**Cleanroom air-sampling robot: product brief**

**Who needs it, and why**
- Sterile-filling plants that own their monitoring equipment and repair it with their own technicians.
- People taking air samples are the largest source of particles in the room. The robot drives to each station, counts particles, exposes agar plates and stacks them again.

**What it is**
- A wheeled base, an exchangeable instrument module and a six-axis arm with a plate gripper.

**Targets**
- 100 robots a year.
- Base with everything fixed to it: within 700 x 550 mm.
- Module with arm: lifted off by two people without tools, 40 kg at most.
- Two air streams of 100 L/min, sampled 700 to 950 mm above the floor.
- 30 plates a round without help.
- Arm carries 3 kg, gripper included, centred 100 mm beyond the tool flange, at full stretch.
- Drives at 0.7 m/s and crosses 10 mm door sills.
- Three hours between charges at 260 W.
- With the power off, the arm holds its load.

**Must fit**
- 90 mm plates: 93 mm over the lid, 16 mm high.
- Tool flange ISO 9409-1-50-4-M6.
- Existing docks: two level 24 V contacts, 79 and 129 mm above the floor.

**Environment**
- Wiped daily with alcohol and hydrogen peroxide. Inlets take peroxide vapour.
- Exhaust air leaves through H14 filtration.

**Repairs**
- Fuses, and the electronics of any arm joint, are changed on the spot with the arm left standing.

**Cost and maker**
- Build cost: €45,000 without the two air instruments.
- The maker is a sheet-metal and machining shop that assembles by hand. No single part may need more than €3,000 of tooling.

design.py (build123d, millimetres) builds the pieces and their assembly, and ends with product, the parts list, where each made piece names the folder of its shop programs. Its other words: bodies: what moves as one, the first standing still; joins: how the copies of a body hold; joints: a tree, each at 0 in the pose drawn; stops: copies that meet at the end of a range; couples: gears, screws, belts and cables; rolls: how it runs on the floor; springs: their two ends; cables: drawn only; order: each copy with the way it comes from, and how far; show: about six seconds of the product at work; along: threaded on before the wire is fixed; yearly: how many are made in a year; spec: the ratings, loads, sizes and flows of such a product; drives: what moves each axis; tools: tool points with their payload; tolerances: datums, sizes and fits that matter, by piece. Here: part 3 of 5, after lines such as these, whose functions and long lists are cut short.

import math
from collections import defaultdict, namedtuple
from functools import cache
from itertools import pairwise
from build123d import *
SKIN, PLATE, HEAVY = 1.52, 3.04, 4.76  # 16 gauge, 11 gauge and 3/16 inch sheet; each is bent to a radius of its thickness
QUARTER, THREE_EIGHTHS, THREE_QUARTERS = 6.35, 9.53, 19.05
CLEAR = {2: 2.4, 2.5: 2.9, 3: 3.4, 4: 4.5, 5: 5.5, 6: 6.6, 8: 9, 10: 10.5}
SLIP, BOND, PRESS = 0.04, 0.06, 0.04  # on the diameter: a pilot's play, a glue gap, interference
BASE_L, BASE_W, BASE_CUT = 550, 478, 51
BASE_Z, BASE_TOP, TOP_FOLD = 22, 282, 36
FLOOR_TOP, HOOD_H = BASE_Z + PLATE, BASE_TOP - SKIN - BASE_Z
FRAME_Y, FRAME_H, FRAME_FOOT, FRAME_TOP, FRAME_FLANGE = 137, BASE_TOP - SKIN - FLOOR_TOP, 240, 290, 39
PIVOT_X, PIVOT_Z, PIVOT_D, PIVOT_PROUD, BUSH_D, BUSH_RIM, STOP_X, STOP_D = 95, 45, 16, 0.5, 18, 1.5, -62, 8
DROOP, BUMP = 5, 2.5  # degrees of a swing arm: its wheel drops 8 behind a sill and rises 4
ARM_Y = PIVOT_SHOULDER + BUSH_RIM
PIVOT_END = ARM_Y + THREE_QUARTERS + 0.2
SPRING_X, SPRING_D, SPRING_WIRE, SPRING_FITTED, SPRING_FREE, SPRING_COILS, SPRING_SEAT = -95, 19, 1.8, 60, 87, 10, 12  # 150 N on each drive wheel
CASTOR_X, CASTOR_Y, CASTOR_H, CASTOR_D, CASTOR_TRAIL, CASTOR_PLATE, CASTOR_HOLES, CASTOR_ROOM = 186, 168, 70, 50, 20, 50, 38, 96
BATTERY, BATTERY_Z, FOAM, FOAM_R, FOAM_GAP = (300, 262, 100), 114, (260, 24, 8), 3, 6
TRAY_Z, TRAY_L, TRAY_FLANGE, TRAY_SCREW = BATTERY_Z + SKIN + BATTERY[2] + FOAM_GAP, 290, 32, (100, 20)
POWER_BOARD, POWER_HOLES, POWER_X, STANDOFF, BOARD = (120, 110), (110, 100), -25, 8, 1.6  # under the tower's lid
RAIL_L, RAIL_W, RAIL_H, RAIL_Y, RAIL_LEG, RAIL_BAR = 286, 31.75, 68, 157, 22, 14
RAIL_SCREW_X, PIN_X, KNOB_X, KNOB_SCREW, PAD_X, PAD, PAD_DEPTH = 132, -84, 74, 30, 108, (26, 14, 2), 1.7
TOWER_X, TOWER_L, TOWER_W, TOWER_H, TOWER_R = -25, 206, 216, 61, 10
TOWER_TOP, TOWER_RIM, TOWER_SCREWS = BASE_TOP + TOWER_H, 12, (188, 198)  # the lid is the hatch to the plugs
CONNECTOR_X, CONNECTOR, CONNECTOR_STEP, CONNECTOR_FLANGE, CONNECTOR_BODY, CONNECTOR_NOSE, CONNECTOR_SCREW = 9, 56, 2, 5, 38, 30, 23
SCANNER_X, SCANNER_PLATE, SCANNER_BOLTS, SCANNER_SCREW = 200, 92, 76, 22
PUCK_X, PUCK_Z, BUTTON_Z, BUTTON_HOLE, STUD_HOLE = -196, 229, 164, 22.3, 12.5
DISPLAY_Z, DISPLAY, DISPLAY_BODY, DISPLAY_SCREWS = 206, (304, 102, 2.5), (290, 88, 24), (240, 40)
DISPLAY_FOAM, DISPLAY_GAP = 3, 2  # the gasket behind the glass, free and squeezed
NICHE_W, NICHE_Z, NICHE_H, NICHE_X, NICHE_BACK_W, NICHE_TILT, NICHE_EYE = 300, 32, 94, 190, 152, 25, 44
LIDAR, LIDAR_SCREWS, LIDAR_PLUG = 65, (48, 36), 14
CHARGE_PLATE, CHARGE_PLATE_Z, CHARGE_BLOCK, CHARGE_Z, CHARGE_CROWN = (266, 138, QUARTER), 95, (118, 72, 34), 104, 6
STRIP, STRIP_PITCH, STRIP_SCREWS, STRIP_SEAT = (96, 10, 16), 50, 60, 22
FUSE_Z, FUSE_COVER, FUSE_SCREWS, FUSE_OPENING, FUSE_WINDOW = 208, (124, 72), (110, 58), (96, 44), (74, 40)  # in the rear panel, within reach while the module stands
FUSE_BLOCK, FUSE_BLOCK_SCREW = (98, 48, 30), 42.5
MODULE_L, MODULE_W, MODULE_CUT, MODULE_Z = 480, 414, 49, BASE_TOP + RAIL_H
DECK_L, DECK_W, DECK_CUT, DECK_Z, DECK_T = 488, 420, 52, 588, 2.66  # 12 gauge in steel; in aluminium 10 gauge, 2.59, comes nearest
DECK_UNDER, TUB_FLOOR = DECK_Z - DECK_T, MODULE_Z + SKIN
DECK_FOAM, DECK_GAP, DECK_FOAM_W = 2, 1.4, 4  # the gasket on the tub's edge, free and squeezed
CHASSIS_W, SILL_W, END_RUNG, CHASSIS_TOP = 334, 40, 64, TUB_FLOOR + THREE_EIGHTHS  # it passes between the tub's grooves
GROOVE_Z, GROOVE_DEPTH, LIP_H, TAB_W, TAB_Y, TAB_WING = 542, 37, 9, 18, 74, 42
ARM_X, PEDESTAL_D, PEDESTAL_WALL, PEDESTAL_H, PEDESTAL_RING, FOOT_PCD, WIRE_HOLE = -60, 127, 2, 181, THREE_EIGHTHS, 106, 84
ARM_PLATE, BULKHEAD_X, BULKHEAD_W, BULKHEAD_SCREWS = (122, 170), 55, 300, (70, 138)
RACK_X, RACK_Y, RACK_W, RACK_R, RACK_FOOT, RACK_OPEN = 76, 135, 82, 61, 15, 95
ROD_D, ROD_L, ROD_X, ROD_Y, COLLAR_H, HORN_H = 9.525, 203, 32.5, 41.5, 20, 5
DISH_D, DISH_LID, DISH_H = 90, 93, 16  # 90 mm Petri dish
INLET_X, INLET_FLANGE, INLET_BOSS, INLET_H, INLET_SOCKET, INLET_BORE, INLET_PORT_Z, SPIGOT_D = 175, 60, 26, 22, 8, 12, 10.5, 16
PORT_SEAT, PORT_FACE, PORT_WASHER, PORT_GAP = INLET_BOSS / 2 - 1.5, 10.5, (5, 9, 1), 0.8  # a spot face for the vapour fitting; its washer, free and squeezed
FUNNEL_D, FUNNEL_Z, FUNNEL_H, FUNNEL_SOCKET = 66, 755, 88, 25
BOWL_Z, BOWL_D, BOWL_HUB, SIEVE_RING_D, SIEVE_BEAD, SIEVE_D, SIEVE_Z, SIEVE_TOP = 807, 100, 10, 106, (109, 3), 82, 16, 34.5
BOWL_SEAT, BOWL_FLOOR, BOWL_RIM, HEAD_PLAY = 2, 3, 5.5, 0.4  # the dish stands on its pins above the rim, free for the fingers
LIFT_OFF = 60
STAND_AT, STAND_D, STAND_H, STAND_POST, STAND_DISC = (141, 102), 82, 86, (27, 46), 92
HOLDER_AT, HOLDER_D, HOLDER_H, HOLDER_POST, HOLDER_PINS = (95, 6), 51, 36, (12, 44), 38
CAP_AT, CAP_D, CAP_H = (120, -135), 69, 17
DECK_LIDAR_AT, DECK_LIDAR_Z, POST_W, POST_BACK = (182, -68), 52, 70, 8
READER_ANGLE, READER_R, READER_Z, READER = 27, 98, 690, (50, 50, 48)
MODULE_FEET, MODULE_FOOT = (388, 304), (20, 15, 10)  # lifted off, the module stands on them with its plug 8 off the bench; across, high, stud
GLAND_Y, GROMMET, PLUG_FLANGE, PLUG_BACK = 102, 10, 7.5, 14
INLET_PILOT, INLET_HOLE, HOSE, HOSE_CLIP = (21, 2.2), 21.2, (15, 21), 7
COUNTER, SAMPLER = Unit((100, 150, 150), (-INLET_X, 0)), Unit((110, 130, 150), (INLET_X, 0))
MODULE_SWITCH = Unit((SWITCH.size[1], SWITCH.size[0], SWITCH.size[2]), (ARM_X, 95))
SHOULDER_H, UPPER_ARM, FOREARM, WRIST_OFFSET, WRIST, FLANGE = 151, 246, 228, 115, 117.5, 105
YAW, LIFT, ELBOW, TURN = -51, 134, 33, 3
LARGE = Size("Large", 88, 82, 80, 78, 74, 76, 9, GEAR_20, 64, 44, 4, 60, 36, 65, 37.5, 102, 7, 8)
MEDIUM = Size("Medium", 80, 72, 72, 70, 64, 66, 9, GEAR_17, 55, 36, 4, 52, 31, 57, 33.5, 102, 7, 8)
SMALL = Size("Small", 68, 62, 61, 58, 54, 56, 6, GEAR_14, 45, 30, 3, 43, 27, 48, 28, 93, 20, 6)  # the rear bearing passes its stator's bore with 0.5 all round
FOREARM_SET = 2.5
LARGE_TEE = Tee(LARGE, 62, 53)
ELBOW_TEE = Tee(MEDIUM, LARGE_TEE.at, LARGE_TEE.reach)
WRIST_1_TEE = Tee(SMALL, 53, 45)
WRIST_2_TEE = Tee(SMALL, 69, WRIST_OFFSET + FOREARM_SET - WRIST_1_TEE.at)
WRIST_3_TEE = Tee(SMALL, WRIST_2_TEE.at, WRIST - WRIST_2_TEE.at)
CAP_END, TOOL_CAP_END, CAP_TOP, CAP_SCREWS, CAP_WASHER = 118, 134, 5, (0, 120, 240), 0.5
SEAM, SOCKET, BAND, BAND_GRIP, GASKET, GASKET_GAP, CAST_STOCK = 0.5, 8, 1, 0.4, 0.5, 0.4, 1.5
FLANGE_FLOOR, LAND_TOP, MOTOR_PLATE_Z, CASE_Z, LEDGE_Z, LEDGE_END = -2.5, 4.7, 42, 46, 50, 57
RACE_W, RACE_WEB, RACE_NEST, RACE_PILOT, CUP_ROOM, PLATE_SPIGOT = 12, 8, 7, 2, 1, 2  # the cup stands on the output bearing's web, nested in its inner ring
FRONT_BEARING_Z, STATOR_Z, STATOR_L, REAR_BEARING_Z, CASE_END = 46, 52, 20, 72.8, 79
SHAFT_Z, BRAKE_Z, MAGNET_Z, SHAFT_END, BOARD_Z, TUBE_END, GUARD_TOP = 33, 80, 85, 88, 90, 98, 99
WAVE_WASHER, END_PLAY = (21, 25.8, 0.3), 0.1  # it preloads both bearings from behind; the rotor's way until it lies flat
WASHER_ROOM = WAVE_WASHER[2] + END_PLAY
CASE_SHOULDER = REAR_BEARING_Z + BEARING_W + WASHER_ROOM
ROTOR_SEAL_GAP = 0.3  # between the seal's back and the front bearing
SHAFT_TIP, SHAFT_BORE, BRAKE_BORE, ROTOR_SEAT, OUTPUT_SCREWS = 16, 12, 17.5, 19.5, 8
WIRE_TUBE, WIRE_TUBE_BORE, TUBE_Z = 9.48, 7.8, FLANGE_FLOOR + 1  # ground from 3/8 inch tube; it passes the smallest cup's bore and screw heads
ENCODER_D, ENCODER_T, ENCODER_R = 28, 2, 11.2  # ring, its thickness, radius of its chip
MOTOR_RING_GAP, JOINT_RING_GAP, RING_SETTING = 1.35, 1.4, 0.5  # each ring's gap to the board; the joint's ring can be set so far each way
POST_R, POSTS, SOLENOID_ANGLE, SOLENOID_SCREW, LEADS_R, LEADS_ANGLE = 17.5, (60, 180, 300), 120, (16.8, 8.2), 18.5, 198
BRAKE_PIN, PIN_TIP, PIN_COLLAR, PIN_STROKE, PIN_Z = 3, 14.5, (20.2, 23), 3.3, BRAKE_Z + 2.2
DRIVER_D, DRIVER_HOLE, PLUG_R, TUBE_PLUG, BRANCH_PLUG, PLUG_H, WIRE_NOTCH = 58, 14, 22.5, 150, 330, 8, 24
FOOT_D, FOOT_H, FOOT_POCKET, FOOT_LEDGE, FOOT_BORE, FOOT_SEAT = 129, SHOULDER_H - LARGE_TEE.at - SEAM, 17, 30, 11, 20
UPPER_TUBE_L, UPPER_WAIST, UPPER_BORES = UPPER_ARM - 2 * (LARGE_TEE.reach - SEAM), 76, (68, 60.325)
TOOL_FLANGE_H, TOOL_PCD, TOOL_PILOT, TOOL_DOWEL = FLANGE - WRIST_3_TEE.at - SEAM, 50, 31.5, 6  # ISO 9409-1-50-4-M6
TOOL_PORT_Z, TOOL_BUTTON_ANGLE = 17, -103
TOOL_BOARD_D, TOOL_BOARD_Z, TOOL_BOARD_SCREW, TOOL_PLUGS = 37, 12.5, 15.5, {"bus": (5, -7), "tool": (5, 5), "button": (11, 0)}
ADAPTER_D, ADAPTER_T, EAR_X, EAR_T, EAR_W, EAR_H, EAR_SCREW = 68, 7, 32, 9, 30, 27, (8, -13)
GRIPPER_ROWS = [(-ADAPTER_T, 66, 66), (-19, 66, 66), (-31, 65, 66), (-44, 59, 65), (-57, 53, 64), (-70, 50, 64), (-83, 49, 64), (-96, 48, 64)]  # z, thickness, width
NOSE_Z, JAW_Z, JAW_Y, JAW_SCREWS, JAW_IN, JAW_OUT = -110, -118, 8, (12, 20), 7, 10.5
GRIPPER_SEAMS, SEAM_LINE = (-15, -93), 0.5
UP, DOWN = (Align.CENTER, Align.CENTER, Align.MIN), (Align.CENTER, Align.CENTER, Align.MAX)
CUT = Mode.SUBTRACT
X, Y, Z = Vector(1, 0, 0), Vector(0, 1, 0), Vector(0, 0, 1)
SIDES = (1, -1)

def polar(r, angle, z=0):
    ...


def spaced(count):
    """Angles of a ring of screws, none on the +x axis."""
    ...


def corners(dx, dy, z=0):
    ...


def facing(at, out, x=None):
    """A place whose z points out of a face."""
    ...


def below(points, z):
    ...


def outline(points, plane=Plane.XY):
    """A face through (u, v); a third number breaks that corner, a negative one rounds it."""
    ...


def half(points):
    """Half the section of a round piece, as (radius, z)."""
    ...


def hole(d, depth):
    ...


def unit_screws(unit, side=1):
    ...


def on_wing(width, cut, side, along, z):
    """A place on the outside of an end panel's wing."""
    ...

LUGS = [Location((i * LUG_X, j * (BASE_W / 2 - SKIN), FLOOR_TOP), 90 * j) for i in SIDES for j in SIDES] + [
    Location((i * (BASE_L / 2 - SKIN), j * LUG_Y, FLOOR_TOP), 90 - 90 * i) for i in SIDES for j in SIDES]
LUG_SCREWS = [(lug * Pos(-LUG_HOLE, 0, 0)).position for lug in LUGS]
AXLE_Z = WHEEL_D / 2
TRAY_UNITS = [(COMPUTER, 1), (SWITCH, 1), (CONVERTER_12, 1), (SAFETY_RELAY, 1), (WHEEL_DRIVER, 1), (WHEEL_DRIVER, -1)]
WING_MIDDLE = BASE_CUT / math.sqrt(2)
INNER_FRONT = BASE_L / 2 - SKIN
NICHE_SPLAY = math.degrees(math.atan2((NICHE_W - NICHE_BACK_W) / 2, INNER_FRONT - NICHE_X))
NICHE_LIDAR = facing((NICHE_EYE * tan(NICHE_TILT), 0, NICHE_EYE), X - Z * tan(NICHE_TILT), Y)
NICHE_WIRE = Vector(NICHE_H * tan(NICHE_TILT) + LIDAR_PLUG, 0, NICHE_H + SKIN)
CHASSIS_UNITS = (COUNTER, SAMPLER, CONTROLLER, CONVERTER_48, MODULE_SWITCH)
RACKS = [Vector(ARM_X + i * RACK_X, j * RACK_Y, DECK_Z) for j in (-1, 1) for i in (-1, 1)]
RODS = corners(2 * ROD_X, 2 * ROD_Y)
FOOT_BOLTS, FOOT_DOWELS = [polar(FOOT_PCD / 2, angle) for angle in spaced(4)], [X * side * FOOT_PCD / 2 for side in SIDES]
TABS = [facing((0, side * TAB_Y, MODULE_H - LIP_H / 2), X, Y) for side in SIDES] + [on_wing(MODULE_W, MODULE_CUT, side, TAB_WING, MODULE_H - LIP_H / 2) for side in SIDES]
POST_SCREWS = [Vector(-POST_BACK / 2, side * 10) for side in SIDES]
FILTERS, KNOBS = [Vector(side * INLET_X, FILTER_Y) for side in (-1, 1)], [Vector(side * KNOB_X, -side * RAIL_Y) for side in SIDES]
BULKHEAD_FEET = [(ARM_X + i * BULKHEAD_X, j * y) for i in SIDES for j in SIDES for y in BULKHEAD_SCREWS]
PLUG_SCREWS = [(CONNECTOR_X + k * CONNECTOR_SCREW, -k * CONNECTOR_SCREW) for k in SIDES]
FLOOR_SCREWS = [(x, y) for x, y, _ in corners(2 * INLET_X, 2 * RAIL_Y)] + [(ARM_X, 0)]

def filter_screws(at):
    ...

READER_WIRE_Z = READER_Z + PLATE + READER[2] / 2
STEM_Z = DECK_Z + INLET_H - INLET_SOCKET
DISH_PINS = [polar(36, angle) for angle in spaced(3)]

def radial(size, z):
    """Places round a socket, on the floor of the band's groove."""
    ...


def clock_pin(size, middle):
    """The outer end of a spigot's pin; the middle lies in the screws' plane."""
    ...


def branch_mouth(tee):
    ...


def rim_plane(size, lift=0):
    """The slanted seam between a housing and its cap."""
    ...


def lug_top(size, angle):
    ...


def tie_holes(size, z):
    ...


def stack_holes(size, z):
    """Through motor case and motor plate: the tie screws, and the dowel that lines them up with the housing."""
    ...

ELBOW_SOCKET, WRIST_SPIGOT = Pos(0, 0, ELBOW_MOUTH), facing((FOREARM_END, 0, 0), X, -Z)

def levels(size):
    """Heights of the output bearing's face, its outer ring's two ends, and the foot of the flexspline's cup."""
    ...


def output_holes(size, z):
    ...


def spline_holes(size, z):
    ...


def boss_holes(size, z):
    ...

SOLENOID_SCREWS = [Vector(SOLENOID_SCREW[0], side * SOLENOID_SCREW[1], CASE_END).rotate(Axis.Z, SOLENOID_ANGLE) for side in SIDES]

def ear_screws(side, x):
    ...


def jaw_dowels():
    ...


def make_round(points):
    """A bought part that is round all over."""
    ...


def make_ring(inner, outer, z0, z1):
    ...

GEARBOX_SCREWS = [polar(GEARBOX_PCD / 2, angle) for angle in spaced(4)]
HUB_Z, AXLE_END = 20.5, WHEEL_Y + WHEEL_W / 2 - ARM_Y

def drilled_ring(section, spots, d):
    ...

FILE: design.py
def make_inner_race(size):
    """Its web is tapped for flexspline and output flange; it centres and bears on the cup's boss alone, and leaves the diaphragm free."""
    gear, r, (face, start, cup, end) = size.gear, size.race / 2, levels(size)
    mid, pilot, boss, nest = (start + end) / 2, r - RACE_PILOT - SLIP / 2, (gear.boss + SLIP) / 2, gear.cup / 2 + CUP_ROOM
    with BuildPart() as part:
        revolve(half([(gear.bore / 2, face), (pilot, face, 0.4), (pilot, start), (r, start), (r, mid - 2.45), (r + 2.45, mid), (r, mid + 2.45), (r, end), (nest, end, 0.4), (nest, cup - 0.5),
                      (boss + 1, cup - 0.5), (boss + 1, cup + 0.5), (boss, cup + 0.5), (boss, cup), (gear.bore / 2, cup)]), Axis.Z)
        for d, spots in ((gear.boss_screw, boss_holes(size, cup)), (size.out_screw, output_holes(size, cup))):
            with Locations(*spots):
                hole(d, RACE_WEB)
    return part.part


def make_circular_spline(size):
    gear = size.gear
    r, teeth, front = (gear.d - SLIP) / 2, gear.cup / 2 + 0.1, MOTOR_PLATE_Z - gear.rim
    return drilled_ring(half([(teeth, front - gear.step_h), (gear.step / 2, front - gear.step_h), (gear.step / 2, front), (r, front, 0.4), (r, MOTOR_PLATE_Z, 0.4), (teeth, MOTOR_PLATE_Z)]),
                        spline_holes(size, MOTOR_PLATE_Z), CLEAR[3])


def make_flexspline(size):
    gear, foot = size.gear, levels(size).cup
    r, boss, bore, rim, diaphragm = gear.cup / 2, gear.boss / 2, gear.bore / 2, MOTOR_PLATE_Z - CUP_ROOM, foot + 1
    return drilled_ring(half([(bore, foot), (boss, foot), (boss, diaphragm), (r, diaphragm), (r, rim), (r - 0.6, rim), (r - 0.6, diaphragm + 0.5), (boss, diaphragm + 0.5),
                              (boss, foot + gear.boss_t), (bore, foot + gear.boss_t)]), boss_holes(size, foot + gear.boss_t), CLEAR[gear.boss_screw])


def make_wave_generator(size):
    return make_ring(SHAFT_TIP, size.gear.cup - 1.3, SHAFT_Z + 0.5, MOTOR_PLATE_Z - CUP_ROOM)


def make_stator(size):
    r, bore, end = (size.motor - BOND) / 2, size.air_gap / 2, STATOR_Z + STATOR_L
    return make_round([(bore, STATOR_Z + 3), (bore + 1, STATOR_Z + 3), (bore + 1, STATOR_Z, 1), (r - 1, STATOR_Z, 1), (r - 1, STATOR_Z + 3), (r, STATOR_Z + 3), (r, end), (bore, end)])


def make_rotor(size):
    return make_ring(ROTOR_SEAT + BOND, size.air_gap - 1, STATOR_Z + 3, STATOR_Z + STATOR_L - 1)


def make_lip_seal(inner, outer, width):
    a, b = inner / 2 + 0.02, outer / 2
    return make_round([(a, 0), (b, 0), (b, width), (b - 1, width), (b - 1, 1), (a + 1, 1), (a + 1, width - 0.5), (a, width - 0.5)])


def make_wave_washer():
    return make_ring(*WAVE_WASHER[:2], 0, WASHER_ROOM)


def make_tolerance_ring():
    return make_ring(SHAFT_TIP, BRAKE_BORE + PRESS, BRAKE_Z, MAGNET_Z)


def make_motor_encoder_ring():
    """Pushed on until its lip meets the rotor shaft's end."""
    bore, r, face = SHAFT_TIP / 2, ENCODER_D / 2, BOARD_Z - MOTOR_RING_GAP
    return make_round([(bore, MAGNET_Z + 0.2), (bore + 2, MAGNET_Z + 0.2), (bore + 2, face - ENCODER_T), (r, face - ENCODER_T), (r, face), (bore - 1, face), (bore - 1, SHAFT_END), (bore, SHAFT_END)])


def make_joint_encoder_ring():
    """Pushed on until it meets a setting fork that lies on the board; its lip stays clear of the wire tube's end and guards the wires. It is pulled off to change the board."""
    bore, hub, r, face = (WIRE_TUBE - PRESS) / 2, DRIVER_HOLE / 2 - 0.6, ENCODER_D / 2, BOARD_Z + BOARD + JOINT_RING_GAP
    lip, top = TUBE_END + RING_SETTING, GUARD_TOP + RING_SETTING
    return make_round([(bore, face, 0.3), (r, face), (r, face + ENCODER_T), (hub, face + ENCODER_T), (hub, top), (WIRE_TUBE_BORE / 2, top, -0.8), (WIRE_TUBE_BORE / 2, lip), (bore, lip)])


PIN_AXIS = facing((0, 0, PIN_Z - CASE_END), X)


def make_brake_pin():
    return make_round([(0, PIN_TIP), (BRAKE_PIN / 2, PIN_TIP, 0.3), (BRAKE_PIN / 2, PIN_COLLAR[0]), (2.3, PIN_COLLAR[0]), (2.3, PIN_COLLAR[1]), (0, PIN_COLLAR[1])])


def make_solenoid():
    with BuildPart() as part:
        with Locations((19.5, 0, 0)):
            Box(9, 10, 8.5, align=UP)
        with Locations((SOLENOID_SCREW[0] + 0.5, 0, 0)):
            Box(5.4, 2 * SOLENOID_SCREW[1] + 5, 1.5, align=UP)
        revolve(PIN_AXIS * half([(0, 0), (1.53, 0), (1.53, PIN_COLLAR[0] - PIN_STROKE), (2.35, PIN_COLLAR[0] - PIN_STROKE), (2.35, PIN_COLLAR[1]), (0, PIN_COLLAR[1])]), Axis(PIN_AXIS), mode=CUT)
        with Locations(*[(SOLENOID_SCREW[0], side * SOLENOID_SCREW[1], 1.5) for side in SIDES]):
            hole(CLEAR[2], 1.5)
    return part.part


# ================================================================ bought: gripper
def make_gripper():
    with BuildPart() as part:
        for z, thick, wide in GRIPPER_ROWS:
            with BuildSketch(Plane.XY.offset(z)):
                RectangleRounded(thick, wide, thick / 2 - 0.5)
        loft()
        for z in GRIPPER_SEAMS:
            _, thick, wide = min(GRIPPER_ROWS, key=lambda row: abs(row[0] - z))
            with BuildSketch(Plane.XY.offset(z)):
                Rectangle(2 * thick, 2 * wide)
                RectangleRounded(thick - 2 * SEAM_LINE, wide - 2 * SEAM_LINE, thick / 2 - 0.5 - SEAM_LINE, mode=CUT)
            extrude(amount=SEAM_LINE, mode=CUT)
        with Locations(*[(side * (EAR_X + 5), 0, 0) for side in SIDES]):
            Box(10, 2 * EAR_W, 80, align=DOWN, mode=CUT)
        with Locations(*[place for side in SIDES for place in ear_screws(side, EAR_X)]):
            hole(4, 10)
        with Locations(*[facing((0, side * GRIPPER_ROWS[-1][2] / 2, -87), Y * side) for side in SIDES]):
            hole(11, 1.2)  # state lamp
    return part.part


def jaw_section(play):
    """The jaw's T and the rack on its back, across the stroke."""
    points = [(-6, NOSE_Z - 1), (6, NOSE_Z - 1), (6, -105), (9, -105), (9, -101), (5, -101), (5, -98), (0.8, -98), (0.8, -101), (-9, -101), (-9, -105), (-6, -105)]
    return outline([(x + math.copysign(play, x - 3 * (z > -102 and 0 < x < 6)), z + (play if z > -102 else -play)) for x, z in points], Plane.XZ)


def make_gripper_nose():
    top, thick, wide = GRIPPER_ROWS[-1]
    with BuildPart() as part:
        with BuildSketch(Plane.XY.offset(top)):
            RectangleRounded(thick - 1, wide - 1, thick / 2 - 1)
        extrude(amount=NOSE_Z - top)
        chamfer(faces().sort_by(Axis.Z)[0].edges(), 2)
        for turn in (0, 180):
            extrude(Rot(0, 0, turn) * Pos(0, JAW_Y + 10 + JAW_OUT, 0) * jaw_section(0.04), 10 + JAW_IN + JAW_OUT, mode=CUT)
            with Locations(Rot(0, 0, turn) * Pos(2.9, 0, -99.5)):
                Box(4.4, 44, 3.1, mode=CUT)
    return part.part


def make_gripper_jaw():
    with BuildPart() as part:
        extrude(Pos(0, JAW_Y + 10, 0) * jaw_section(0), 10)
        with Locations((2.9, 0, -98)):
            Box(4.2, 2 * JAW_Y + 8, 2.6, align=DOWN)
        with Locations((0, JAW_Y + 8, JAW_Z)):
            Box(12, 16, NOSE_Z - JAW_Z - 0.2, align=UP)
        with Locations(*[facing((0, y, JAW_Z), -Z) for y in JAW_SCREWS]):
            hole(3, 7)
        with Locations(*below(jaw_dowels(), JAW_Z)):
            hole(2.03, 3.5)
    return part.part


# ================================================================ where each copy stands, what holds it, and the order of assembly
places, bodies = defaultdict(list), defaultdict(list, base=[])
joins, joints, couples, drives, stops, springs, order = [], [], [], [], [], [], []


def put(piece, place, body="base"):
    places[piece].append(place)
    bodies[body].append(name := f"{piece}-{len(places[piece])}")
    return name


def join(a, b, how):
    joins.extend([a, other, how] for other in ([b] if isinstance(b, str) else b))


def way(place, local=Z):
    return (place * Pos(local)).position - place.position


def xyz(v):
    return [round(c, 4) for c in v]

def step(copies, way_in=None, travel=60, **words):
    return {"put": [copies] if isinstance(copies, str) else list(copies), **({"from": xyz(way_in), "travel": travel} if way_in is not None else {}), **words}


def group(name, steps):
    order.append({"group": name, "steps": steps})
    return "@" + name


# Screws are A4-70 stainless; the alloy screws that clamp the reducers are class 12.9. All but the covers' screws are set with medium thread locker
SCREW_KINDS = {"Cap": "ISO4762", "Alloy": "ISO4762", "Countersunk": "ISO10642", "Button": "ISO7380"}
SCREW_LENGTHS = (12, 16, 20, 25, 30, 35, 40, 45, 50, 55)


def longest(room):
    return max(n for n in SCREW_LENGTHS if n <= room)


def screws(kind, d, length, spots, body="base", then=()):
    """Steps that drive screws home; those that lie parallel go in together. In a hollow, their way goes on from there."""
    by_way = defaultdict(list)
    for spot in spots:
        by_way[tuple(xyz(way(spot)))].append(put(f"{kind} screw M{d}x{length}", spot, body))
    return [step(names, path=[xyz(Vector(out) * (length + 2)), *then]) if then else step(names, Vector(out), length + 2) for out, names in by_way.items()]


def hinge(name, on, moves, at, axis, **words):
    joints.append({"name": name, "type": "hinge", "on": on, "moves": moves, "at": xyz(at), "axis": xyz(axis), **words})


def lifted(body, on, at, travel, seat):
    """What only lies on its seat and comes off upward."""
    joints.append({"name": body, "type": "slide", "on": on, "moves": body, "at": xyz(Vector(at)), "axis": [0, 0, 1], "range": [0, travel], "lifts_off": True, "comes_out": True,
                   "holds_by": "hand"})
    stops.append({"joint": body, "at": 0, "between": seat})


def welded(steps, name, to, way_in, travel=40):
    join(name, to, "weld")  # laser seam, polished where it shows
    steps.append(step(name, way_in, travel))
    return name


# ---------------------------------------------------------------- chassis
floor = put("Floor plate", Pos(0, 0, BASE_Z))
order.append(step(floor))
frames = [put("Frame side", Location((0, side * FRAME_Y, FLOOR_TOP), 90 - 90 * side)) for side in SIDES]
join(floor, frames, "weld")
for side, frame in zip(SIDES, frames):
    join(frame, nuts := [put("Clinch nut M6", spot) for spot in below([(k * RAIL_SCREW_X, side * RAIL_Y) for k in SIDES], FLOOR_TOP + FRAME_H - PLATE)], "press")
    order.append(step(group(frame.lower(), [step(frame), step(nuts, -Z, 10)]), Z, 40))
welded(order, put("Pivot axle", facing((PIVOT_X, 0, PIVOT_Z), Y)), frames, Y, 320)
battery_tray = welded(order, put("Battery tray", Pos(0, 0, BATTERY_Z)), frames, Z, 180)
for x, y, _ in corners(2 * CASTOR_X, 2 * CASTOR_Y):
    welded(order, put("Castor bracket", Pos(x, y, FLOOR_TOP)), floor, Z, 20)
SPRING_Y, SPRING_Z = ARM_Y + THREE_QUARTERS / 2, AXLE_Z + SPRING_SEAT
for side, frame in zip(SIDES, frames):
    welded(order, put("Spring bracket", Location((SPRING_X, side * SPRING_Y, SPRING_Z + SPRING_FITTED), 90 - 90 * side)), frame, Y * side)

for k, (x, y, _) in enumerate(corners(2 * CASTOR_X, 2 * CASTOR_Y), 1):
    top, axle = Pos(x, y, CASTOR_H), Vector(x - CASTOR_TRAIL, y, CASTOR_D / 2)
    castor = [put("Castor plate", top), put("Castor fork", top, f"castor fork {k}"), put("Castor wheel", facing(axle, Y), f"castor wheel {k}")]
    order += [step(castor, -Z, 80), *screws("Cap", 5, 8, below([(x + dx, y + dy) for dx, dy, _ in corners(CASTOR_HOLES, CASTOR_HOLES)], CASTOR_H - 2.5))]
    hinge(f"castor swivel {k}", "base", f"castor fork {k}", top.position - Z * 10, Z)
    hinge(f"castor roll {k}", f"castor fork {k}", f"castor wheel {k}", axle, Y)

tyres = []
for side, frame, hand in zip(SIDES, frames, ("left", "right")):
    out, swing, wheel = Y * side, f"{hand} swing arm", f"{hand} wheel"
    axle = facing((0, side * ARM_Y, AXLE_Z), out, X)
    arm = put("Swing arm", facing((0, side * SPRING_Y + THREE_QUARTERS / 2, AXLE_Z), -Y, X), swing)
    bush = put("Pivot bush", facing((PIVOT_X, side * ARM_Y, PIVOT_Z), out), swing)
    stop = put("Dowel 8x24", axle * Pos(STOP_X, 0, THREE_QUARTERS - 24 - 1.5), swing)
    motor, shaft = put("Gearmotor", axle, swing), put("Gearmotor shaft", axle, wheel)
    seat = Pos(SPRING_X, side * SPRING_Y, SPRING_Z)
    spring = put("Wheel spring", seat)
    join(arm, [bush, stop], "press")
    unit = group(f"{hand} drive", [step(arm), step([bush, stop], -out, 30), step([motor, shaft], -out, 80),
                                   *screws("Cap", 5, 30, [axle * Pos(p + Z * THREE_QUARTERS) for p in GEARBOX_SCREWS], swing), *screws("Cap", 8, 12, [seat], swing)])
    pivot = facing((PIVOT_X, side * PIVOT_END, PIVOT_Z), out)
    hub, tyre, washer = put("Wheel hub", axle, wheel), put("Tyre", axle, wheel), put("Large washer", axle * Pos(0, 0, AXLE_END), wheel)
    order += [step(unit, out, 160), step(put("Large washer", pivot), out, 10), *screws("Cap", 6, 12, [pivot * Pos(0, 0, 2)]), step(spring, out, 30),
              *screws("Cap", 10, 25, [seat * Pos(0, 0, SPRING_FITTED + THREE_EIGHTHS)]),
              step([hub, tyre], out, 70), step(washer, out, 10), *screws("Cap", 6, 16, [axle * Pos(0, 0, AXLE_END + 2)], wheel)]
    hinge(f"{hand} suspension", "base", swing, (PIVOT_X, side * SPRING_Y, PIVOT_Z), Y, range=[-DROOP, BUMP], holds_by="load")
    hinge(wheel, swing, wheel, axle.position, Y)
    stops += [{"joint": f"{hand} suspension", "at": end, "between": [stop, frame]} for end in (-DROOP, BUMP)]
    springs.append({"copy": spring, "from": [swing, xyz(seat.position)], "to": ["base", xyz(seat.position + Z * SPRING_FITTED)]})
    drives.append({"joint": wheel, "by": [motor, shaft], "rated": 5, "peak": 15, "speed": 535, "brake": True})
    tyres.append([wheel, tyre])

TRAY_TOP = TRAY_Z + PLATE
battery = put("Battery", Pos(0, 0, BATTERY_Z + SKIN))
tray = put("Electronics tray", Pos(0, 0, TRAY_Z))
tray_screws = [facing((i * TRAY_SCREW[0], j * (FRAME_Y + PLATE), TRAY_Z + TRAY_SCREW[1]), Y * j) for i in SIDES for j in SIDES]
steps = [step(tray)]
for spot in tray_screws:
    join(nut := put("Clinch nut M5", spot * Pos(0, 0, -2 * PLATE) * Rot(180, 0, 0)), tray, "press")
    steps.append(step(nut, -way(spot), 10))
posts = [Vector(p) + X * POWER_X for p in corners(*POWER_HOLES)]
join(tray, standoffs := [put("Standoff M3", Pos(p + Z * TRAY_Z)) for p in posts], "press")
steps += [step(standoffs, -Z, 12), step(put("Power board", Pos(POWER_X, 0, TRAY_Z + STANDOFF)), Z, 30), *screws("Cap", 3, 6, [Pos(p + Z * (TRAY_Z + STANDOFF + BOARD)) for p in posts])]
for piece, (unit, side) in zip(("Computer", "Ethernet switch", "Converter 12 V", "Safety relay", "Wheel driver", "Wheel driver"), TRAY_UNITS):
    steps += [step(put(piece, Pos(unit.at[0], side * unit.at[1], TRAY_TOP)), Z), *screws("Button", 4, 10, below(unit_screws(unit, side), TRAY_Z))]
join(tray, foam := [put("Battery pad", Pos(0, side * 20, TRAY_Z - FOAM[2])) for side in SIDES], "glue")
join(battery, battery_tray, "rests")
electronics = group("electronics", steps + [step(foam, -Z, 10)])
order += [step(battery, Z, 180), step(electronics, Z, 70), *screws("Cap", 5, 10, tray_screws)]

# ---------------------------------------------------------------- hood
FRONT, REAR = Pos(BASE_L / 2, 0, BASE_Z), Location((-BASE_L / 2, 0, BASE_Z), 180)
base_top = put("Base top", Pos(0, 0, BASE_TOP - SKIN))
front_panel = put("Front panel", FRONT)
steps = [step(niche := put("Niche", Pos(NICHE_X, 0, NICHE_Z)))]
for side in SIDES:
    along = polar(1, 180 + side * NICHE_SPLAY)
    edge = Vector(INNER_FRONT, side * NICHE_W / 2, NICHE_Z) + Z.cross(along) * (-side * SKIN / 2)
    welded(steps, put("Niche cheek", facing(edge, along.cross(Z), along)), niche, Y * side)
join(niche, front_panel, "weld")
steps = [step(front_panel), step(group("niche", steps), -X, 40)]
welded(steps, base_top, front_panel, Z)
rear_panel = welded(steps, put("Rear panel", REAR), base_top, -Z)
FUSES = facing((-BASE_L / 2, 0, FUSE_Z), -X, -Y)
welded(steps, put("Fuse rim", FUSES * Pos(0, 0, -SKIN - PLATE)), rear_panel, X)
side_panels = [welded(steps, put("Side panel", facing((0, side * BASE_W / 2, BASE_Z), Y * side, X * -side)), [base_top, front_panel, rear_panel], Y * side) for side in SIDES]
for lug, panel in zip(LUGS, side_panels * 2 + [front_panel] * 2 + [rear_panel] * 2):
    welded(steps, put("Hood lug", lug), panel, -Z)
walls = [welded(steps, put("Tower wall", Location((TOWER_X, 0, BASE_TOP), turn)), base_top, Z) for turn in (0, 180)]
join(*walls, "weld")
welded(steps, put("Tower rim", Pos(TOWER_X, 0, TOWER_TOP - 2 * PLATE)), walls, Z)


def lidar(place):
    return [put(piece, place) for piece in ("Lidar", "Lidar dome", "Lidar plug")]


def panel_fitting(pieces, place, nut, wall=SKIN):
    return [step([put(piece, place) for piece in pieces], way(place), 60), step(put(nut, place * Pos(0, 0, -wall) * Rot(180, 0, 0)), -way(place), 55)]


LOW_LIDAR, OUT_OF_HOOD = Pos(NICHE_X, 0, NICHE_Z) * NICHE_LIDAR, [[-140, 0, 0], [0, 0, -290]]
join(niche, grommet := put("Grommet", Pos(NICHE_X, 0, NICHE_Z) * Pos(NICHE_WIRE)), "press")
steps += [step(grommet, Z, 6), step(lidar(LOW_LIDAR), X, 110), *screws("Cap", 3, 8, [LOW_LIDAR * facing(p, -Z) for p in corners(*LIDAR_SCREWS, -SKIN)], then=OUT_OF_HOOD)]
SCREEN = facing((BASE_L / 2 + DISPLAY_GAP, 0, DISPLAY_Z), X, Y)
join(front_panel, gasket_foam := put("Display gasket", SCREEN * Pos(0, 0, -DISPLAY_GAP)), "glue")
steps += [step(gasket_foam, X, 10), step(put("Display", SCREEN), X), step(put("Display clamp", SCREEN * Pos(0, 0, -DISPLAY_BODY[2])), path=OUT_OF_HOOD),
          *screws("Cap", 4, 8, [SCREEN * facing(p, -Z) for p in corners(*DISPLAY_SCREWS, -DISPLAY_BODY[2] - SKIN)], then=OUT_OF_HOOD)]
join(bumper := put("Bumper", FRONT), front_panel, "glue")
steps.append(step(bumper, X, 10))
SCANNER = Pos(SCANNER_X, 0, BASE_TOP + PLATE)
scanner = group("scanner", [step(put("Scanner plate", Pos(SCANNER_X, 0, BASE_TOP))), step([put("Scanner", SCANNER), put("Scanner head", SCANNER)], Z),
                            *screws("Cap", 3, 8, below([(SCANNER_X + k * SCANNER_SCREW, k * SCANNER_SCREW) for k in SIDES], BASE_TOP))])
bolts = corners(SCANNER_BOLTS, SCANNER_BOLTS)
steps += [step(scanner, Z), *screws("Button", 4, 10, [SCANNER * Pos(p) for p in bolts]),
          step([put("Nut M4", SCANNER * facing(Vector(p) - Z * (PLATE + SKIN), -Z)) for p in bolts], path=[[0, 0, -10], *OUT_OF_HOOD])]
STOP_AT, MAIN_AT = (REAR * on_wing(BASE_W, BASE_CUT, side, WING_MIDDLE, BUTTON_Z - BASE_Z) for side in SIDES)
SIDE_PUCK, START_AT = (REAR * on_wing(BASE_W, BASE_CUT, side, WING_MIDDLE, PUCK_Z - BASE_Z) for side in SIDES)
TOP_PUCK = Pos(PUCK_X, 0, BASE_TOP)
steps += [*panel_fitting(["Large antenna"], TOP_PUCK, "Thin nut M12"), *panel_fitting(["Small antenna"], SIDE_PUCK, "Thin nut M12"),
          *panel_fitting(["Stop button", "Stop cap"], STOP_AT, "Panel nut M22"), *panel_fitting(["Start button"], START_AT, "Panel nut M22"),
          *panel_fitting(["Main switch", "Main switch barrel"], MAIN_AT, "Panel nut M30")]
CHARGER = facing((-BASE_L / 2, 0, CHARGE_Z), -X, -Y)
charging_screws = [CHARGER * facing(p, -Z) for p in corners(STRIP_SCREWS, STRIP_PITCH, -SKIN - QUARTER)]
steps += [step(put("Charging plate", CHARGER * Pos(0, CHARGE_PLATE_Z - CHARGE_Z, 0)), -X), step(put("Charging block", CHARGER * Pos(0, 0, QUARTER)), -X),
          step([put("Charging strip", CHARGER * Pos(0, side * STRIP_PITCH / 2, QUARTER + STRIP_SEAT)) for side in SIDES], -X),
          step(put("Charging backing", CHARGER * Pos(0, 0, -SKIN - QUARTER)), X, 20),
          step([put("Insulating sleeve", spot) for spot in charging_screws], X, 20), step([put("Spring washer M5", spot) for spot in charging_screws], X, 10),
          *screws("Cap", 5, 45, [spot * Pos(0, 0, 1.2) for spot in charging_screws])]
fuse_screws = [FUSES * Pos(p) for p in corners(*FUSE_SCREWS, GASKET_GAP + PLATE)]
steps += [step(put("Fuse block", FUSES * Pos(0, 0, -SKIN - PLATE)), X), *screws("Countersunk", 3, 8, [FUSES * Pos(side * FUSE_BLOCK_SCREW, 0, -SKIN) for side in SIDES]),
          step(put("Fuse gasket", FUSES), -X, 10), step(put("Fuse cover", FUSES * Pos(0, 0, GASKET_GAP)), -X, 10),
          step([put("Sealing washer", spot) for spot in fuse_screws], -X, 6), *screws("Button", 3, 10, [spot * Pos(0, 0, CAP_WASHER) for spot in fuse_screws])]
hood = group("hood", steps)
# Every lead of the hood ends in a plug under the tower's opening, and is plugged in through it; the lid goes on last
hatch = group("hatch", [step(put("Tower lid", Pos(TOWER_X, 0, TOWER_TOP - PLATE))), step(put("Connector socket", Pos(CONNECTOR_X, 0, TOWER_TOP)), Z),
                        *screws("Cap", 3, 8, below([(CONNECTOR_X + k * CONNECTOR_SCREW, k * CONNECTOR_SCREW) for k in SIDES], TOWER_TOP - PLATE))])
order += [step(hood, Z, 280), *screws("Button", 5, 8, below(LUG_SCREWS, BASE_Z)),
          step(hatch, Z, 40), *screws("Countersunk", 3, 8, [Pos(TOWER_X + x, y, TOWER_TOP) for x, y, _ in corners(*TOWER_SCREWS)])]

RAILS = [Location((0, -side * RAIL_Y, BASE_TOP), 90 - 90 * side) for side in SIDES]
for place, pin_piece in zip(RAILS, ("Large locating pin", "Locating pin")):
    rail = put("Rail", place)
    join(rail, pads := [put("Rail pad", place * Pos(k * PAD_X, 0, RAIL_H - PAD_DEPTH)) for k in (-1, 0, 1)], "glue")
    pin = put(pin_piece, place * Pos(PIN_X, 0, RAIL_H))
    order += [step(rail, Z, 20), step([*pads, pin], Z, 20), *screws("Cap", 6, 70, [place * Pos(k * RAIL_SCREW_X, 0, RAIL_H - 7) for k in SIDES])]

# ---------------------------------------------------------------- deck
DECK, PEDESTAL_TOP = Pos(ARM_X, 0, DECK_Z), DECK_Z + PEDESTAL_H
pedestal = put("Pedestal", DECK)
steps = [step(pedestal)]
welded(steps, put("Pedestal ring", DECK), pedestal, -Z, 20)
top_ring = welded(steps, put("Pedestal ring", DECK * Pos(0, 0, PEDESTAL_H - PEDESTAL_RING)), pedestal, Z, 20)
SHELF = Location((ARM_X, 0, READER_Z), READER_ANGLE)
welded(steps, put("Reader shelf", SHELF), pedestal, way(SHELF, X))
join(pedestal, grommet := put("Grommet", SHELF * facing((PEDESTAL_D / 2, 0, READER_WIRE_Z - READER_Z), X)), "press")
column = group("pedestal", steps + [step(grommet, way(SHELF, X), 6), step(put("Code reader", SHELF * Pos(READER_R, 0, PLATE)), Z),
                                    *screws("Cap", 4, 10, [SHELF * facing((READER_R, side * (READER[1] / 2 - 14), 0), -Z) for side in SIDES])])
bulkheads = [put("Bulkhead", facing((ARM_X + side * BULKHEAD_X, 0, CHASSIS_TOP), X, Y)) for side in SIDES]
inner_frame = group("inner frame", [step(put("Arm plate", Pos(ARM_X, 0, DECK_UNDER))), step(bulkheads, -Z, 20),
                                    *screws("Countersunk", 5, 20, [Pos(ARM_X + x, y, DECK_UNDER) for x, y, _ in corners(2 * BULKHEAD_X, 2 * BULKHEAD_SCREWS[0])])])

PROBE, INLET = Location((-INLET_X, 0, DECK_Z), -90), Location((INLET_X, 0, DECK_Z), -135)
BOWL = Pos(INLET_X, 0, BOWL_Z)
inlets = []
for name, place, top in (("Probe", PROBE, ("Funnel", Pos(-INLET_X, 0, FUNNEL_Z))), ("Sampler", INLET, ("Sampler bowl", BOWL))):
    flange = put(f"{name} flange", place)
    steps = [step(flange)]
    stem = welded(steps, put(f"{name} stem", place * Pos(0, 0, STEM_Z - DECK_Z)), flange, Z, 20)
    head = welded(steps, put(*top), stem, Z)
    port = place * facing((PORT_SEAT, 0, INLET_PORT_Z), X)
    steps += [step(put("Port washer", port), way(port), 10), step(put("Vapour fitting", port * Pos(0, 0, PORT_GAP)), way(port), 10)]
    inlets.append((group(name.lower(), steps), flange, head))

deck = put("Deck", Pos(0, 0, DECK_UNDER))
ENDS = [Location((side * MODULE_L / 2, 0, MODULE_Z), 90 - 90 * side) for side in SIDES]
steps = [step(deck)]
for end in ENDS:
    for tab in TABS:
        welded(steps, put("Deck tab", end * tab * Pos(0, 0, -SKIN)), deck, -Z, 10)
for side in SIDES:
    welded(steps, put("Groove lip", facing((0, side * MODULE_W / 2, DECK_UNDER - LIP_H / 2), Y * side, X)), deck, -Z, 10)
join(deck, deck_gasket := put("Deck gasket", Pos(0, 0, DECK_UNDER - DECK_FOAM)), "glue")
steps += [step(deck_gasket, -Z, 15), step(column, Z, 20), step(inner_frame, -Z, 20), *screws("Cap", 6, 20, below([p + X * ARM_X for p in FOOT_BOLTS], DECK_UNDER - THREE_EIGHTHS))]
for (inlet, _, _), place in zip(inlets, (PROBE, INLET)):
    steps += [step(inlet, Z, 40), step(put("Thin nut M20", place * Pos(0, 0, -DECK_T) * Rot(180, 0, 0)), -Z, 35)]
for rack in RACKS:
    rods, top = [rack + Vector(p) + Z * RACK_FOOT for p in RODS], RACK_FOOT + ROD_L
    steps += [step(put("Rack foot", Pos(rack)), Z, 20), step([put("Rack rod", Pos(p)) for p in rods], Z, 20), *screws("Cap", 5, 30, below(rods, DECK_UNDER)),
              step([put("Rack collar", Location(rack + Z * top, turn)) for turn in (0, 180)], Z, 20), *screws("Cap", 4, 25, [Pos(p + Z * (ROD_L + COLLAR_H - 5)) for p in rods])]
lid_post = put("Lid post", Pos(*STAND_AT, DECK_Z + STAND_H))
lid_steps = [step(lid_post)]
welded(lid_steps, put("Lid disc", Pos(*STAND_AT, DECK_Z + STAND_H + STAND_POST[1])), lid_post, Z, 10)
steps += [step(put("Lid stand", Pos(*STAND_AT, DECK_Z)), Z, 20), step(group("lid rest", lid_steps), Z, 20), *screws("Cap", 8, 100, below([STAND_AT], DECK_UNDER))]
HOLDER = Pos(*HOLDER_AT, DECK_Z + HOLDER_H)
join(holder_top := put("Holder top", HOLDER), pins := [put("Dowel 4x10", HOLDER * Pos(polar(HOLDER_PINS / 2, angle))) for angle in spaced(4)], "press")
steps += [step(put("Pin holder", Pos(*HOLDER_AT, DECK_Z)), Z, 20), step(holder_top, Z, 20), step(pins, Z, 12), *screws("Cap", 5, 50, below([HOLDER_AT], DECK_UNDER))]
POST = Pos(*DECK_LIDAR_AT, DECK_Z)
DECK_LIDAR = POST * facing((0, 0, DECK_LIDAR_Z), X, -Y)
eye = group("deck lidar", [step(put("Lidar post", POST)), step(lidar(DECK_LIDAR), X), *screws("Cap", 3, 12, [DECK_LIDAR * facing(p, -Z) for p in corners(*LIDAR_SCREWS, 3 - POST_BACK)])])
join(deck, grommet := put("Grommet", POST * facing((LIDAR_PLUG, 0, -DECK_T), -Z)), "press")
steps += [step(grommet, -Z, 6), step(eye, Z, 20), *screws("Cap", 4, 12, below([Vector(DECK_LIDAR_AT) + p for p in POST_SCREWS], DECK_UNDER)),
          *panel_fitting(["Cable gland"], Pos(ARM_X, GLAND_Y, DECK_Z), "Gland nut", DECK_T)]
upper = group("deck", steps)

# ---------------------------------------------------------------- module: built, piped and wired in the open; the tub comes up round it last
chassis = put("Module chassis", Pos(0, 0, TUB_FLOOR))
join(chassis, nuts := [put("Clinch nut M6", Pos(at + Z * CHASSIS_TOP)) for at in KNOBS], "press")
steps = [step(chassis), step(nuts, Z, 10), step(put("Connector plug", Pos(CONNECTOR_X, 0, CHASSIS_TOP)), Z, 30), *screws("Countersunk", 3, 16, below(PLUG_SCREWS, TUB_FLOOR))]
units, clips = {}, []
for piece, unit in zip(("Particle counter", "Air sampler", "Arm controller", "Converter 48 V", "Ethernet switch"), CHASSIS_UNITS):
    units[piece] = put(piece, Location((*unit.at, CHASSIS_TOP), 90 * (unit is MODULE_SWITCH)))
    steps += [step(units[piece], Z, 20), *screws("Countersunk", 4, 16, below(unit_screws(unit), TUB_FLOOR))]
HOSE_Z = CHASSIS_TOP + COUNTER.size[2] + 2
HOSE_L = DECK_Z - 18 - HOSE_Z
for at, instrument, (_, flange, _) in zip(FILTERS, ("Particle counter", "Air sampler"), inlets):
    join(hose := put("Inlet hose", Pos(at.X, 0, HOSE_Z)), [units[instrument], flange], "press")
    join(hose, pair := [put("Hose clip", Pos(at.X, 0, z)) for z in (HOSE_Z + HOSE_CLIP, HOSE_Z + HOSE_L - HOSE_CLIP)], "clamp")
    clips += [step(clip, in_place="tied") for clip in pair]
    steps += [step(hose, Z, 20), step(put("Exhaust filter", Pos(at + Z * CHASSIS_TOP)), Z, 20), *screws("Countersunk", 4, 16, below(filter_screws(at), TUB_FLOOR))]
steps += [step(upper, Z, 240), *screws("Countersunk", 5, 20, below(BULKHEAD_FEET, TUB_FLOOR)), *clips]

module_floor = put("Module floor", Pos(0, 0, MODULE_Z))
tub_steps = [step(module_floor)]
flanks = [welded(tub_steps, put("Module side", Location((0, side * MODULE_W / 2, MODULE_Z), 90 - 90 * side)), module_floor, Y * side) for side in SIDES]
for end in ENDS:
    welded(tub_steps, put("Module end", end), [module_floor, *flanks], way(end, X))
steps += [step(group("tub", tub_steps), -Z, 250), *screws("Button", 5, 8, below(FLOOR_SCREWS, MODULE_Z)), *screws("Button", 3, 6, [end * tab for end in ENDS for tab in TABS]),
          step([put("Module foot", spot) for spot in below(corners(*MODULE_FEET), MODULE_Z)], -Z, 15)]
module = group("module", steps)
order.append(step(module, Z, 30))
for place in RAILS:
    order.append(step(put("Knob", place * facing((KNOB_X, 0, RAIL_H - RAIL_BAR), -Z)), path=[[0, 0, -KNOB_SCREW - 2], xyz(way(place, -Y) * 90)]))

bowl = inlets[1][2]
join(bowl, pins := [put("Dowel 4x6", BOWL * Pos(p)) for p in DISH_PINS], "press")
sieve_ring, sieve = put("Sieve ring", BOWL, "sieve head"), put("Sieve", BOWL, "sieve head")
join(sieve_ring, sieve, "weld")
cover = put("Sampler cover", BOWL * facing((0, 0, SIEVE_TOP + 1.5), -Z), "cover")
lifted("sieve head", "base", (INLET_X, 0, BOWL_Z + (BOWL_SEAT + BOWL_RIM) / 2), LIFT_OFF, [sieve_ring, bowl])
lifted("cover", "sieve head", (INLET_X, 0, BOWL_Z + SIEVE_TOP - 4), LIFT_OFF, [cover, sieve])
join(funnel_cap := put("Funnel cap", Pos(*CAP_AT, DECK_Z)), deck, "rests")
sieve_head = group("sieve head", [step(sieve_ring), step(sieve, Z, 25)])
order += [step(pins, Z, 15), step(sieve_head, Z, 20), step(cover, Z, 15), step(funnel_cap, Z, 20)]
RACK_TOP, TAKEN = RACK_FOOT + ROD_L + COLLAR_H + HORN_H, RACKS[1] + Z * (RACK_FOOT + 4 * DISH_H)
PLATE_LIFT = DECK_Z + RACK_TOP + 17 - TAKEN.Z
for k, piece, count in ((2, "Empty plate", 5), (4, "Agar plate", 3)):
    under = f"Rack foot-{k}"
    for level in range(count):
        at = RACKS[k - 1] + Z * (RACK_FOOT + level * DISH_H)
        if at == TAKEN:
            lifted("plate", "base", at + Z * DISH_H / 2, PLATE_LIFT, [dish := put(piece, Pos(at), "plate"), under])
        else:
            join(dish := put(piece, Pos(at)), under, "rests")
        order.append(step(under := dish, Z, DECK_Z + RACK_TOP + 7 - at.Z))

# ---------------------------------------------------------------- the arm's axes
AHEAD, ACROSS = polar(1, YAW + 90), polar(1, YAW)


def rising(angle):
    return AHEAD * math.cos(math.radians(angle)) + Z * math.sin(math.radians(angle))


SHOULDER = Vector(ARM_X, 0, PEDESTAL_TOP + SHOULDER_H)
ELBOW_AT = SHOULDER + rising(LIFT) * UPPER_ARM
FOREARM_AT = facing(ELBOW_AT - ACROSS * FOREARM_SET, ACROSS, rising(ELBOW))
WRIST_1 = FOREARM_AT.position + rising(ELBOW) * FOREARM
WRIST_2 = ELBOW_AT + rising(ELBOW) * FOREARM + ACROSS * WRIST_OFFSET
WRIST_3 = WRIST_2 + AHEAD * WRIST
TOOL = Location(WRIST_3 - Z * FLANGE, TURN)
# Each joint: its housing's place, the links that carry housing and output, and the direction that the next link's screws are set out from
Joint = namedtuple("Joint", "name tee housing cap end place link output clock range")
JOINTS = [
    Joint("J1", LARGE_TEE, "Large housing", "Large cap", CAP_END, facing(SHOULDER - Z * LARGE_TEE.at, Z, ACROSS), "shoulder", "base", X, (-360 - YAW, 360 - YAW)),
    Joint("J2", LARGE_TEE, "Large housing", "Large cap", CAP_END, facing(SHOULDER + ACROSS * LARGE_TEE.reach, ACROSS, rising(LIFT)), "upper arm", "shoulder", Z, (-85 - LIFT, 265 - LIFT)),
    Joint("J3", ELBOW_TEE, "Elbow housing", "Elbow cap", CAP_END, facing(ELBOW_AT + ACROSS * LARGE_TEE.reach, ACROSS, -rising(LIFT)), "upper arm", "forearm", rising(ELBOW),
          (-175 + LIFT - ELBOW, 175 + LIFT - ELBOW)),
    Joint("J4", WRIST_1_TEE, "Wrist 1 housing", "Wrist cap", CAP_END, facing(WRIST_1 + ACROSS * WRIST_1_TEE.at, -ACROSS, -rising(ELBOW)), "forearm", "wrist 1", -AHEAD, (-265 + 90 - ELBOW, 85 + 90 - ELBOW)),
    Joint("J5", WRIST_2_TEE, "Wrist 2 housing", "Wrist cap", CAP_END, facing(WRIST_2 + AHEAD * WRIST_2_TEE.at, -AHEAD, -ACROSS), "wrist 1", "wrist 2", Z, (-360, 360)),
    Joint("J6", WRIST_3_TEE, "Wrist 3 housing", "Tool cap", TOOL_CAP_END, facing(WRIST_3 - Z * WRIST_3_TEE.at, Z, -AHEAD), "wrist 2", "tool", polar(1, TURN), (-360, 360)),
]


RATINGS = {LARGE: (52, 107, 180), MEDIUM: (31, 70, 180), SMALL: (10, 36, 220)}  # N m rated and peak, degrees a second
SLIP_RINGS = {LARGE: ("Tolerance ring", 1), MEDIUM: ("Medium tolerance ring", 0.65), SMALL: ("Small tolerance ring", 0.35)}  # N m on the rotor: just under the joint's peak


def pinned(spigot, size, middle, body):
    """The step that presses a spigot's pin in."""
    place = clock_pin(size, middle)
    join(spigot, dowel := put("Dowel 3x8", place * Pos(0, 0, -8), body), "press")
    return step(dowel, way(place), 10)

def build_joint(joint):
    """Motor, gear and flange go in from the output end; brake, encoders and board from the other."""
    size, at, link, rotor_body = joint.tee.size, joint.place, joint.link, f"{joint.name} rotor"
    big, axis, gear, level = size.name, way(joint.place), size.gear, levels(size)
    out = facing(at.position, axis, joint.clock)
    up = lambda z: at * Pos(0, 0, z)
    case, stator, plate = (put(f"{big} {piece}", at, link) for piece in ("motor case", "stator", "motor plate"))
    shaft, rotor, wave = (put(piece, at, rotor_body) for piece in ("Rotor shaft", f"{big} rotor", f"{big} wave generator"))
    front, rear = ([put("Bearing outer ring", up(z), link), put("Bearing inner ring", up(z), rotor_body)] for z in (FRONT_BEARING_Z, REAR_BEARING_Z))
    preload = put("Wave washer", up(CASE_SHOULDER - WASHER_ROOM), link)
    rotor_seal, bush = put("Rotor seal", at * facing(Z * (FRONT_BEARING_Z - ROTOR_SEAL_GAP), -Z), link), put("Tube bush", at, rotor_body)  # the seal's lip faces the gear's grease
    spline, flexspline = put(f"{big} circular spline", at, link), put(f"{big} flexspline", out, joint.output)
    races = [put(f"{big} outer race", at, link), put(f"{big} inner race", out, joint.output)]
    flange, wire_tube, seal = put(f"{big} output flange", out, joint.output), put("Wire tube", out, joint.output), put(f"{big} output seal", up(SEAM), link)
    clutch, brake = put(SLIP_RINGS[size][0], at, rotor_body), put("Brake wheel", up(BRAKE_Z), rotor_body)  # the wheel slips on its ring in an emergency stop
    motor_ring, joint_ring = put("Motor encoder ring", at, rotor_body), put("Joint encoder ring", out, joint.output)
    seat, brake_body = up(CASE_END) * Rot(0, 0, SOLENOID_ANGLE), f"{joint.name} brake"
    solenoid, brake_pin = put("Brake solenoid", seat, link), put("Brake pin", seat * PIN_AXIS, brake_body)
    shell, dowel = put(joint.housing, at, link), put("Dowel 3x30", at * Pos(stack_holes(size, LEDGE_END - 30)[-1]), link)
    for a, b, how in ((case, stator, "glue"), (shaft, rotor, "glue"), (wire_tube, [flange, joint_ring], "press"),
                      (shaft, [front[1], rear[1], wave, clutch, bush, motor_ring], "press"), (clutch, brake, "press"),
                      (plate, [front[0], rotor_seal], "press"), (shell, [seal, dowel], "press")):
        join(a, b, how)
    spindle = group(f"{joint.name} rotor", [step(shaft), step(rotor, -axis, 45), step(front, -axis, 22), step(rear, axis, 20), step(bush, axis, 10)])
    motor = group(f"{joint.name} motor", [step(case), step(stator, -axis, 35), step(preload, -axis, 40), step(spindle, -axis, 50), step(plate, -axis, 25), step(rotor_seal, -axis, 30),
                                          step(wave, -axis, 25), step(spline, -axis, 25), *screws("Alloy", 3, 12, [at * facing(p, -Z) for p in spline_holes(size, MOTOR_PLATE_Z - gear.rim)], link)])
    cup = group(f"{joint.name} cup", [step(races), step(flexspline, axis, 12),
                                      *screws("Alloy", gear.boss_screw, 10, [out * Pos(p) for p in boss_holes(size, level.cup + gear.boss_t)], joint.output, then=[xyz(axis * 20)])])
    tie, flange_screw = longest(LEDGE_END + 2 - level.race), longest(level.cup - 0.5 - FLANGE_FLOOR)
    output = group(f"{joint.name} output", [step(flange), step(wire_tube, axis, 30), pinned(flange, size, out * Pos(0, 0, -SEAM - SOCKET / 2), joint.output)])
    steps = [step(shell), step(dowel, -axis, 60), step(motor, -axis, 95), step(cup, -axis, 50),
             *screws("Alloy", 3, tie, [at * facing(p, -Z) for p in tie_holes(size, level.race)], link), step(seal, -axis, 8), step(output, -axis, 105),
             *screws("Alloy", size.out_screw, flange_screw, [out * facing(p, -Z) for p in output_holes(size, FLANGE_FLOOR)], joint.output),
             step([solenoid, brake_pin], axis, 40),
             *screws("Cap", 2, 6, [at * Pos(p + Z * 1.5) for p in SOLENOID_SCREWS], link), step(clutch, axis, 40), step(brake, axis, 40), step(motor_ring, axis, 40),
             step([put("Board spacer", at * Pos(polar(POST_R, angle, CASE_END)), link) for angle in POSTS], axis, 40),
             step(put("Driver board", up(BOARD_Z) * Rot(0, 0, BRANCH_PLUG), link), axis, 30), step(joint_ring, axis, 25), step(put("Flexible plate", up(BOARD_Z + BOARD), link), axis, 25),
             *screws("Cap", 2.5, 25, [at * Pos(polar(POST_R, angle, GUARD_TOP)) for angle in POSTS], link)]
    carried = joint.name in ("J1", "J2")  # these two housings turn; the other four stand and turn the next link
    hinge(joint.name, *((joint.output, link) if carried else (link, joint.output)), up(level.race + RACE_W / 2).position, axis, range=list(joint.range))
    hinge(rotor_body, link, rotor_body, up(STATOR_Z + STATOR_L / 2).position, axis)
    couples.append({"follows": rotor_body, "drive": joint.name, "ratio": 100 if carried else -100, "between": [wave, flexspline], "unit": True})
    joints.append({"name": brake_body, "type": "slide", "on": link, "moves": brake_body, "at": xyz((seat * PIN_AXIS * Pos(0, 0, PIN_COLLAR[0])).position), "axis": xyz(way(seat, -X)),
                   "range": [0, PIN_STROKE], "holds_by": [brake_pin, solenoid]})  # held back by the current and driven in by the unit's spring
    stops.extend({"joint": brake_body, "at": end, "between": [brake_pin, solenoid]} for end in (0, PIN_STROKE))
    rated, peak, speed = RATINGS[size]
    drives.append({"joint": joint.name, "by": [stator, rotor], "rated": rated, "peak": peak, "speed": speed, "brake": True})
    return group(joint.name, steps)


def close_joint(joint):
    """The cap goes on when bus, motor and brake are plugged in on top of the joint's board."""
    size, at, link, axis = joint.tee.size, joint.place, joint.link, way(joint.place)
    steps = [step(put(f"{size.name} gasket", at * Location(rim_plane(size)), link), axis, 25), step(put(joint.cap, at, link), axis, 35),
             step([put("Sealing washer", at * Pos(polar(size.lug_r, angle, joint.end - 3 - CAP_WASHER)), link) for angle in CAP_SCREWS], axis, 6)]
    for angle in CAP_SCREWS:
        length = next(n for n in SCREW_LENGTHS if n >= joint.end - 3 - lug_top(size, angle) + 5)
        steps += screws("Cap", 3, length, [at * Pos(polar(size.lug_r, angle, joint.end - 3))], link)
    return steps


def couple_up(size, mouth, body, host):
    """The radial screws of a socket, and the band that is stretched over them."""
    join(cover_band := put(f"{size.name} band", mouth * Pos(0, 0, -SOCKET), body), host, "press")  # it holds by its stretch and its groove
    return [*screws("Countersunk", 3, 10, [mouth * place for place in radial(size, -SOCKET / 2)], body), step(cover_band, in_place="opened")]


J1, J2, J3, J4, J5, J6 = JOINTS
built = {joint.name: build_joint(joint) for joint in JOINTS}
mouths = {joint.name: joint.place * branch_mouth(joint.tee) for joint in JOINTS}
FOOT = Pos(ARM_X, 0, PEDESTAL_TOP)
foot = put("Foot", FOOT)
join(foot, plugs := [put("Foot plug", FOOT * Rot(0, 0, angle)) for angle in spaced(4)], "press")
join(top_ring, dowels := [put("Dowel 5x12", FOOT * Pos(p - Z * 6)) for p in FOOT_DOWELS], "press")
TUBE_AT = mouths["J2"] * Pos(0, 0, UPPER_TUBE_L / 2)
upper_arm, forearm = put("Upper arm", TUBE_AT, "upper arm"), put("Forearm", FOREARM_AT, "forearm")
upper_link = group("upper link", [step(upper_arm), *[pinned(upper_arm, size, TUBE_AT * Pos(0, 0, side * (UPPER_TUBE_L + SOCKET) / 2), "upper arm") for side, size in zip(SIDES, (MEDIUM, LARGE))]])
fore_link = group("fore link", [step(forearm), pinned(forearm, SMALL, FOREARM_AT * WRIST_SPIGOT * Pos(0, 0, SOCKET / 2), "forearm")])
tool_flange = put("Tool flange", TOOL, "tool")
# Socket and button are screwed in first, their crimped cores loose. In the open pocket the cores are snapped into their plugs, and all three leads go onto the board;
# the bus lead's other end is threaded up J6's wire tube as the flange goes on
TOOL_PORTS = [TOOL * facing(polar(SMALL.d / 2 - 0.5, angle, TOOL_PORT_Z), polar(1, angle)) for angle in (0, TOOL_BUTTON_ANGLE)]
tool_end = group("tool end", [step(tool_flange), *[step(put(piece, port, "tool"), way(port), 20) for piece, port in zip(("Tool socket", "Teach button"), TOOL_PORTS)],
                              step(put("Tool board", TOOL * Pos(0, 0, TOOL_BOARD_Z), "tool"), Z, 30),
                              *screws("Cap", 2.5, 5, [TOOL * Pos(0, side * TOOL_BOARD_SCREW, TOOL_BOARD_Z + BOARD) for side in SIDES], "tool")])
order += [step(dowels, Z, 12), step(foot, Z, 20), *screws("Cap", 6, 30, [FOOT * Pos(p + Z * FOOT_SEAT) for p in FOOT_BOLTS]), step(plugs, Z, 60),
          step(built["J1"], Z, 20), *couple_up(LARGE, FOOT * Pos(0, 0, FOOT_H), "base", foot),
          step(built["J2"], ACROSS, 20), *couple_up(LARGE, mouths["J1"], "shoulder", "Large housing-1"), *close_joint(J1),
          step(upper_link, rising(LIFT), 20), *couple_up(LARGE, mouths["J2"], "upper arm", "Large housing-2"),
          step(built["J3"], rising(LIFT), 20), *couple_up(MEDIUM, mouths["J3"], "upper arm", "Elbow housing-1"), *close_joint(J2),
          step(fore_link, -ACROSS, 20), *couple_up(MEDIUM, FOREARM_AT * ELBOW_SOCKET, "forearm", forearm),
          step(built["J4"], rising(ELBOW), 20), *couple_up(SMALL, mouths["J4"], "forearm", "Wrist 1 housing-1"), *close_joint(J3),
          step(built["J5"], ACROSS, 20), *couple_up(SMALL, mouths["J5"], "wrist 1", "Wrist 2 housing-1"), *close_joint(J4),
          step(built["J6"], AHEAD, 20), *couple_up(SMALL, mouths["J6"], "wrist 2", "Wrist 3 housing-1"), *close_joint(J5),
          step(tool_end, -Z, 20), *couple_up(SMALL, TOOL * Pos(0, 0, TOOL_FLANGE_H), "tool", tool_flange), *close_joint(J6)]
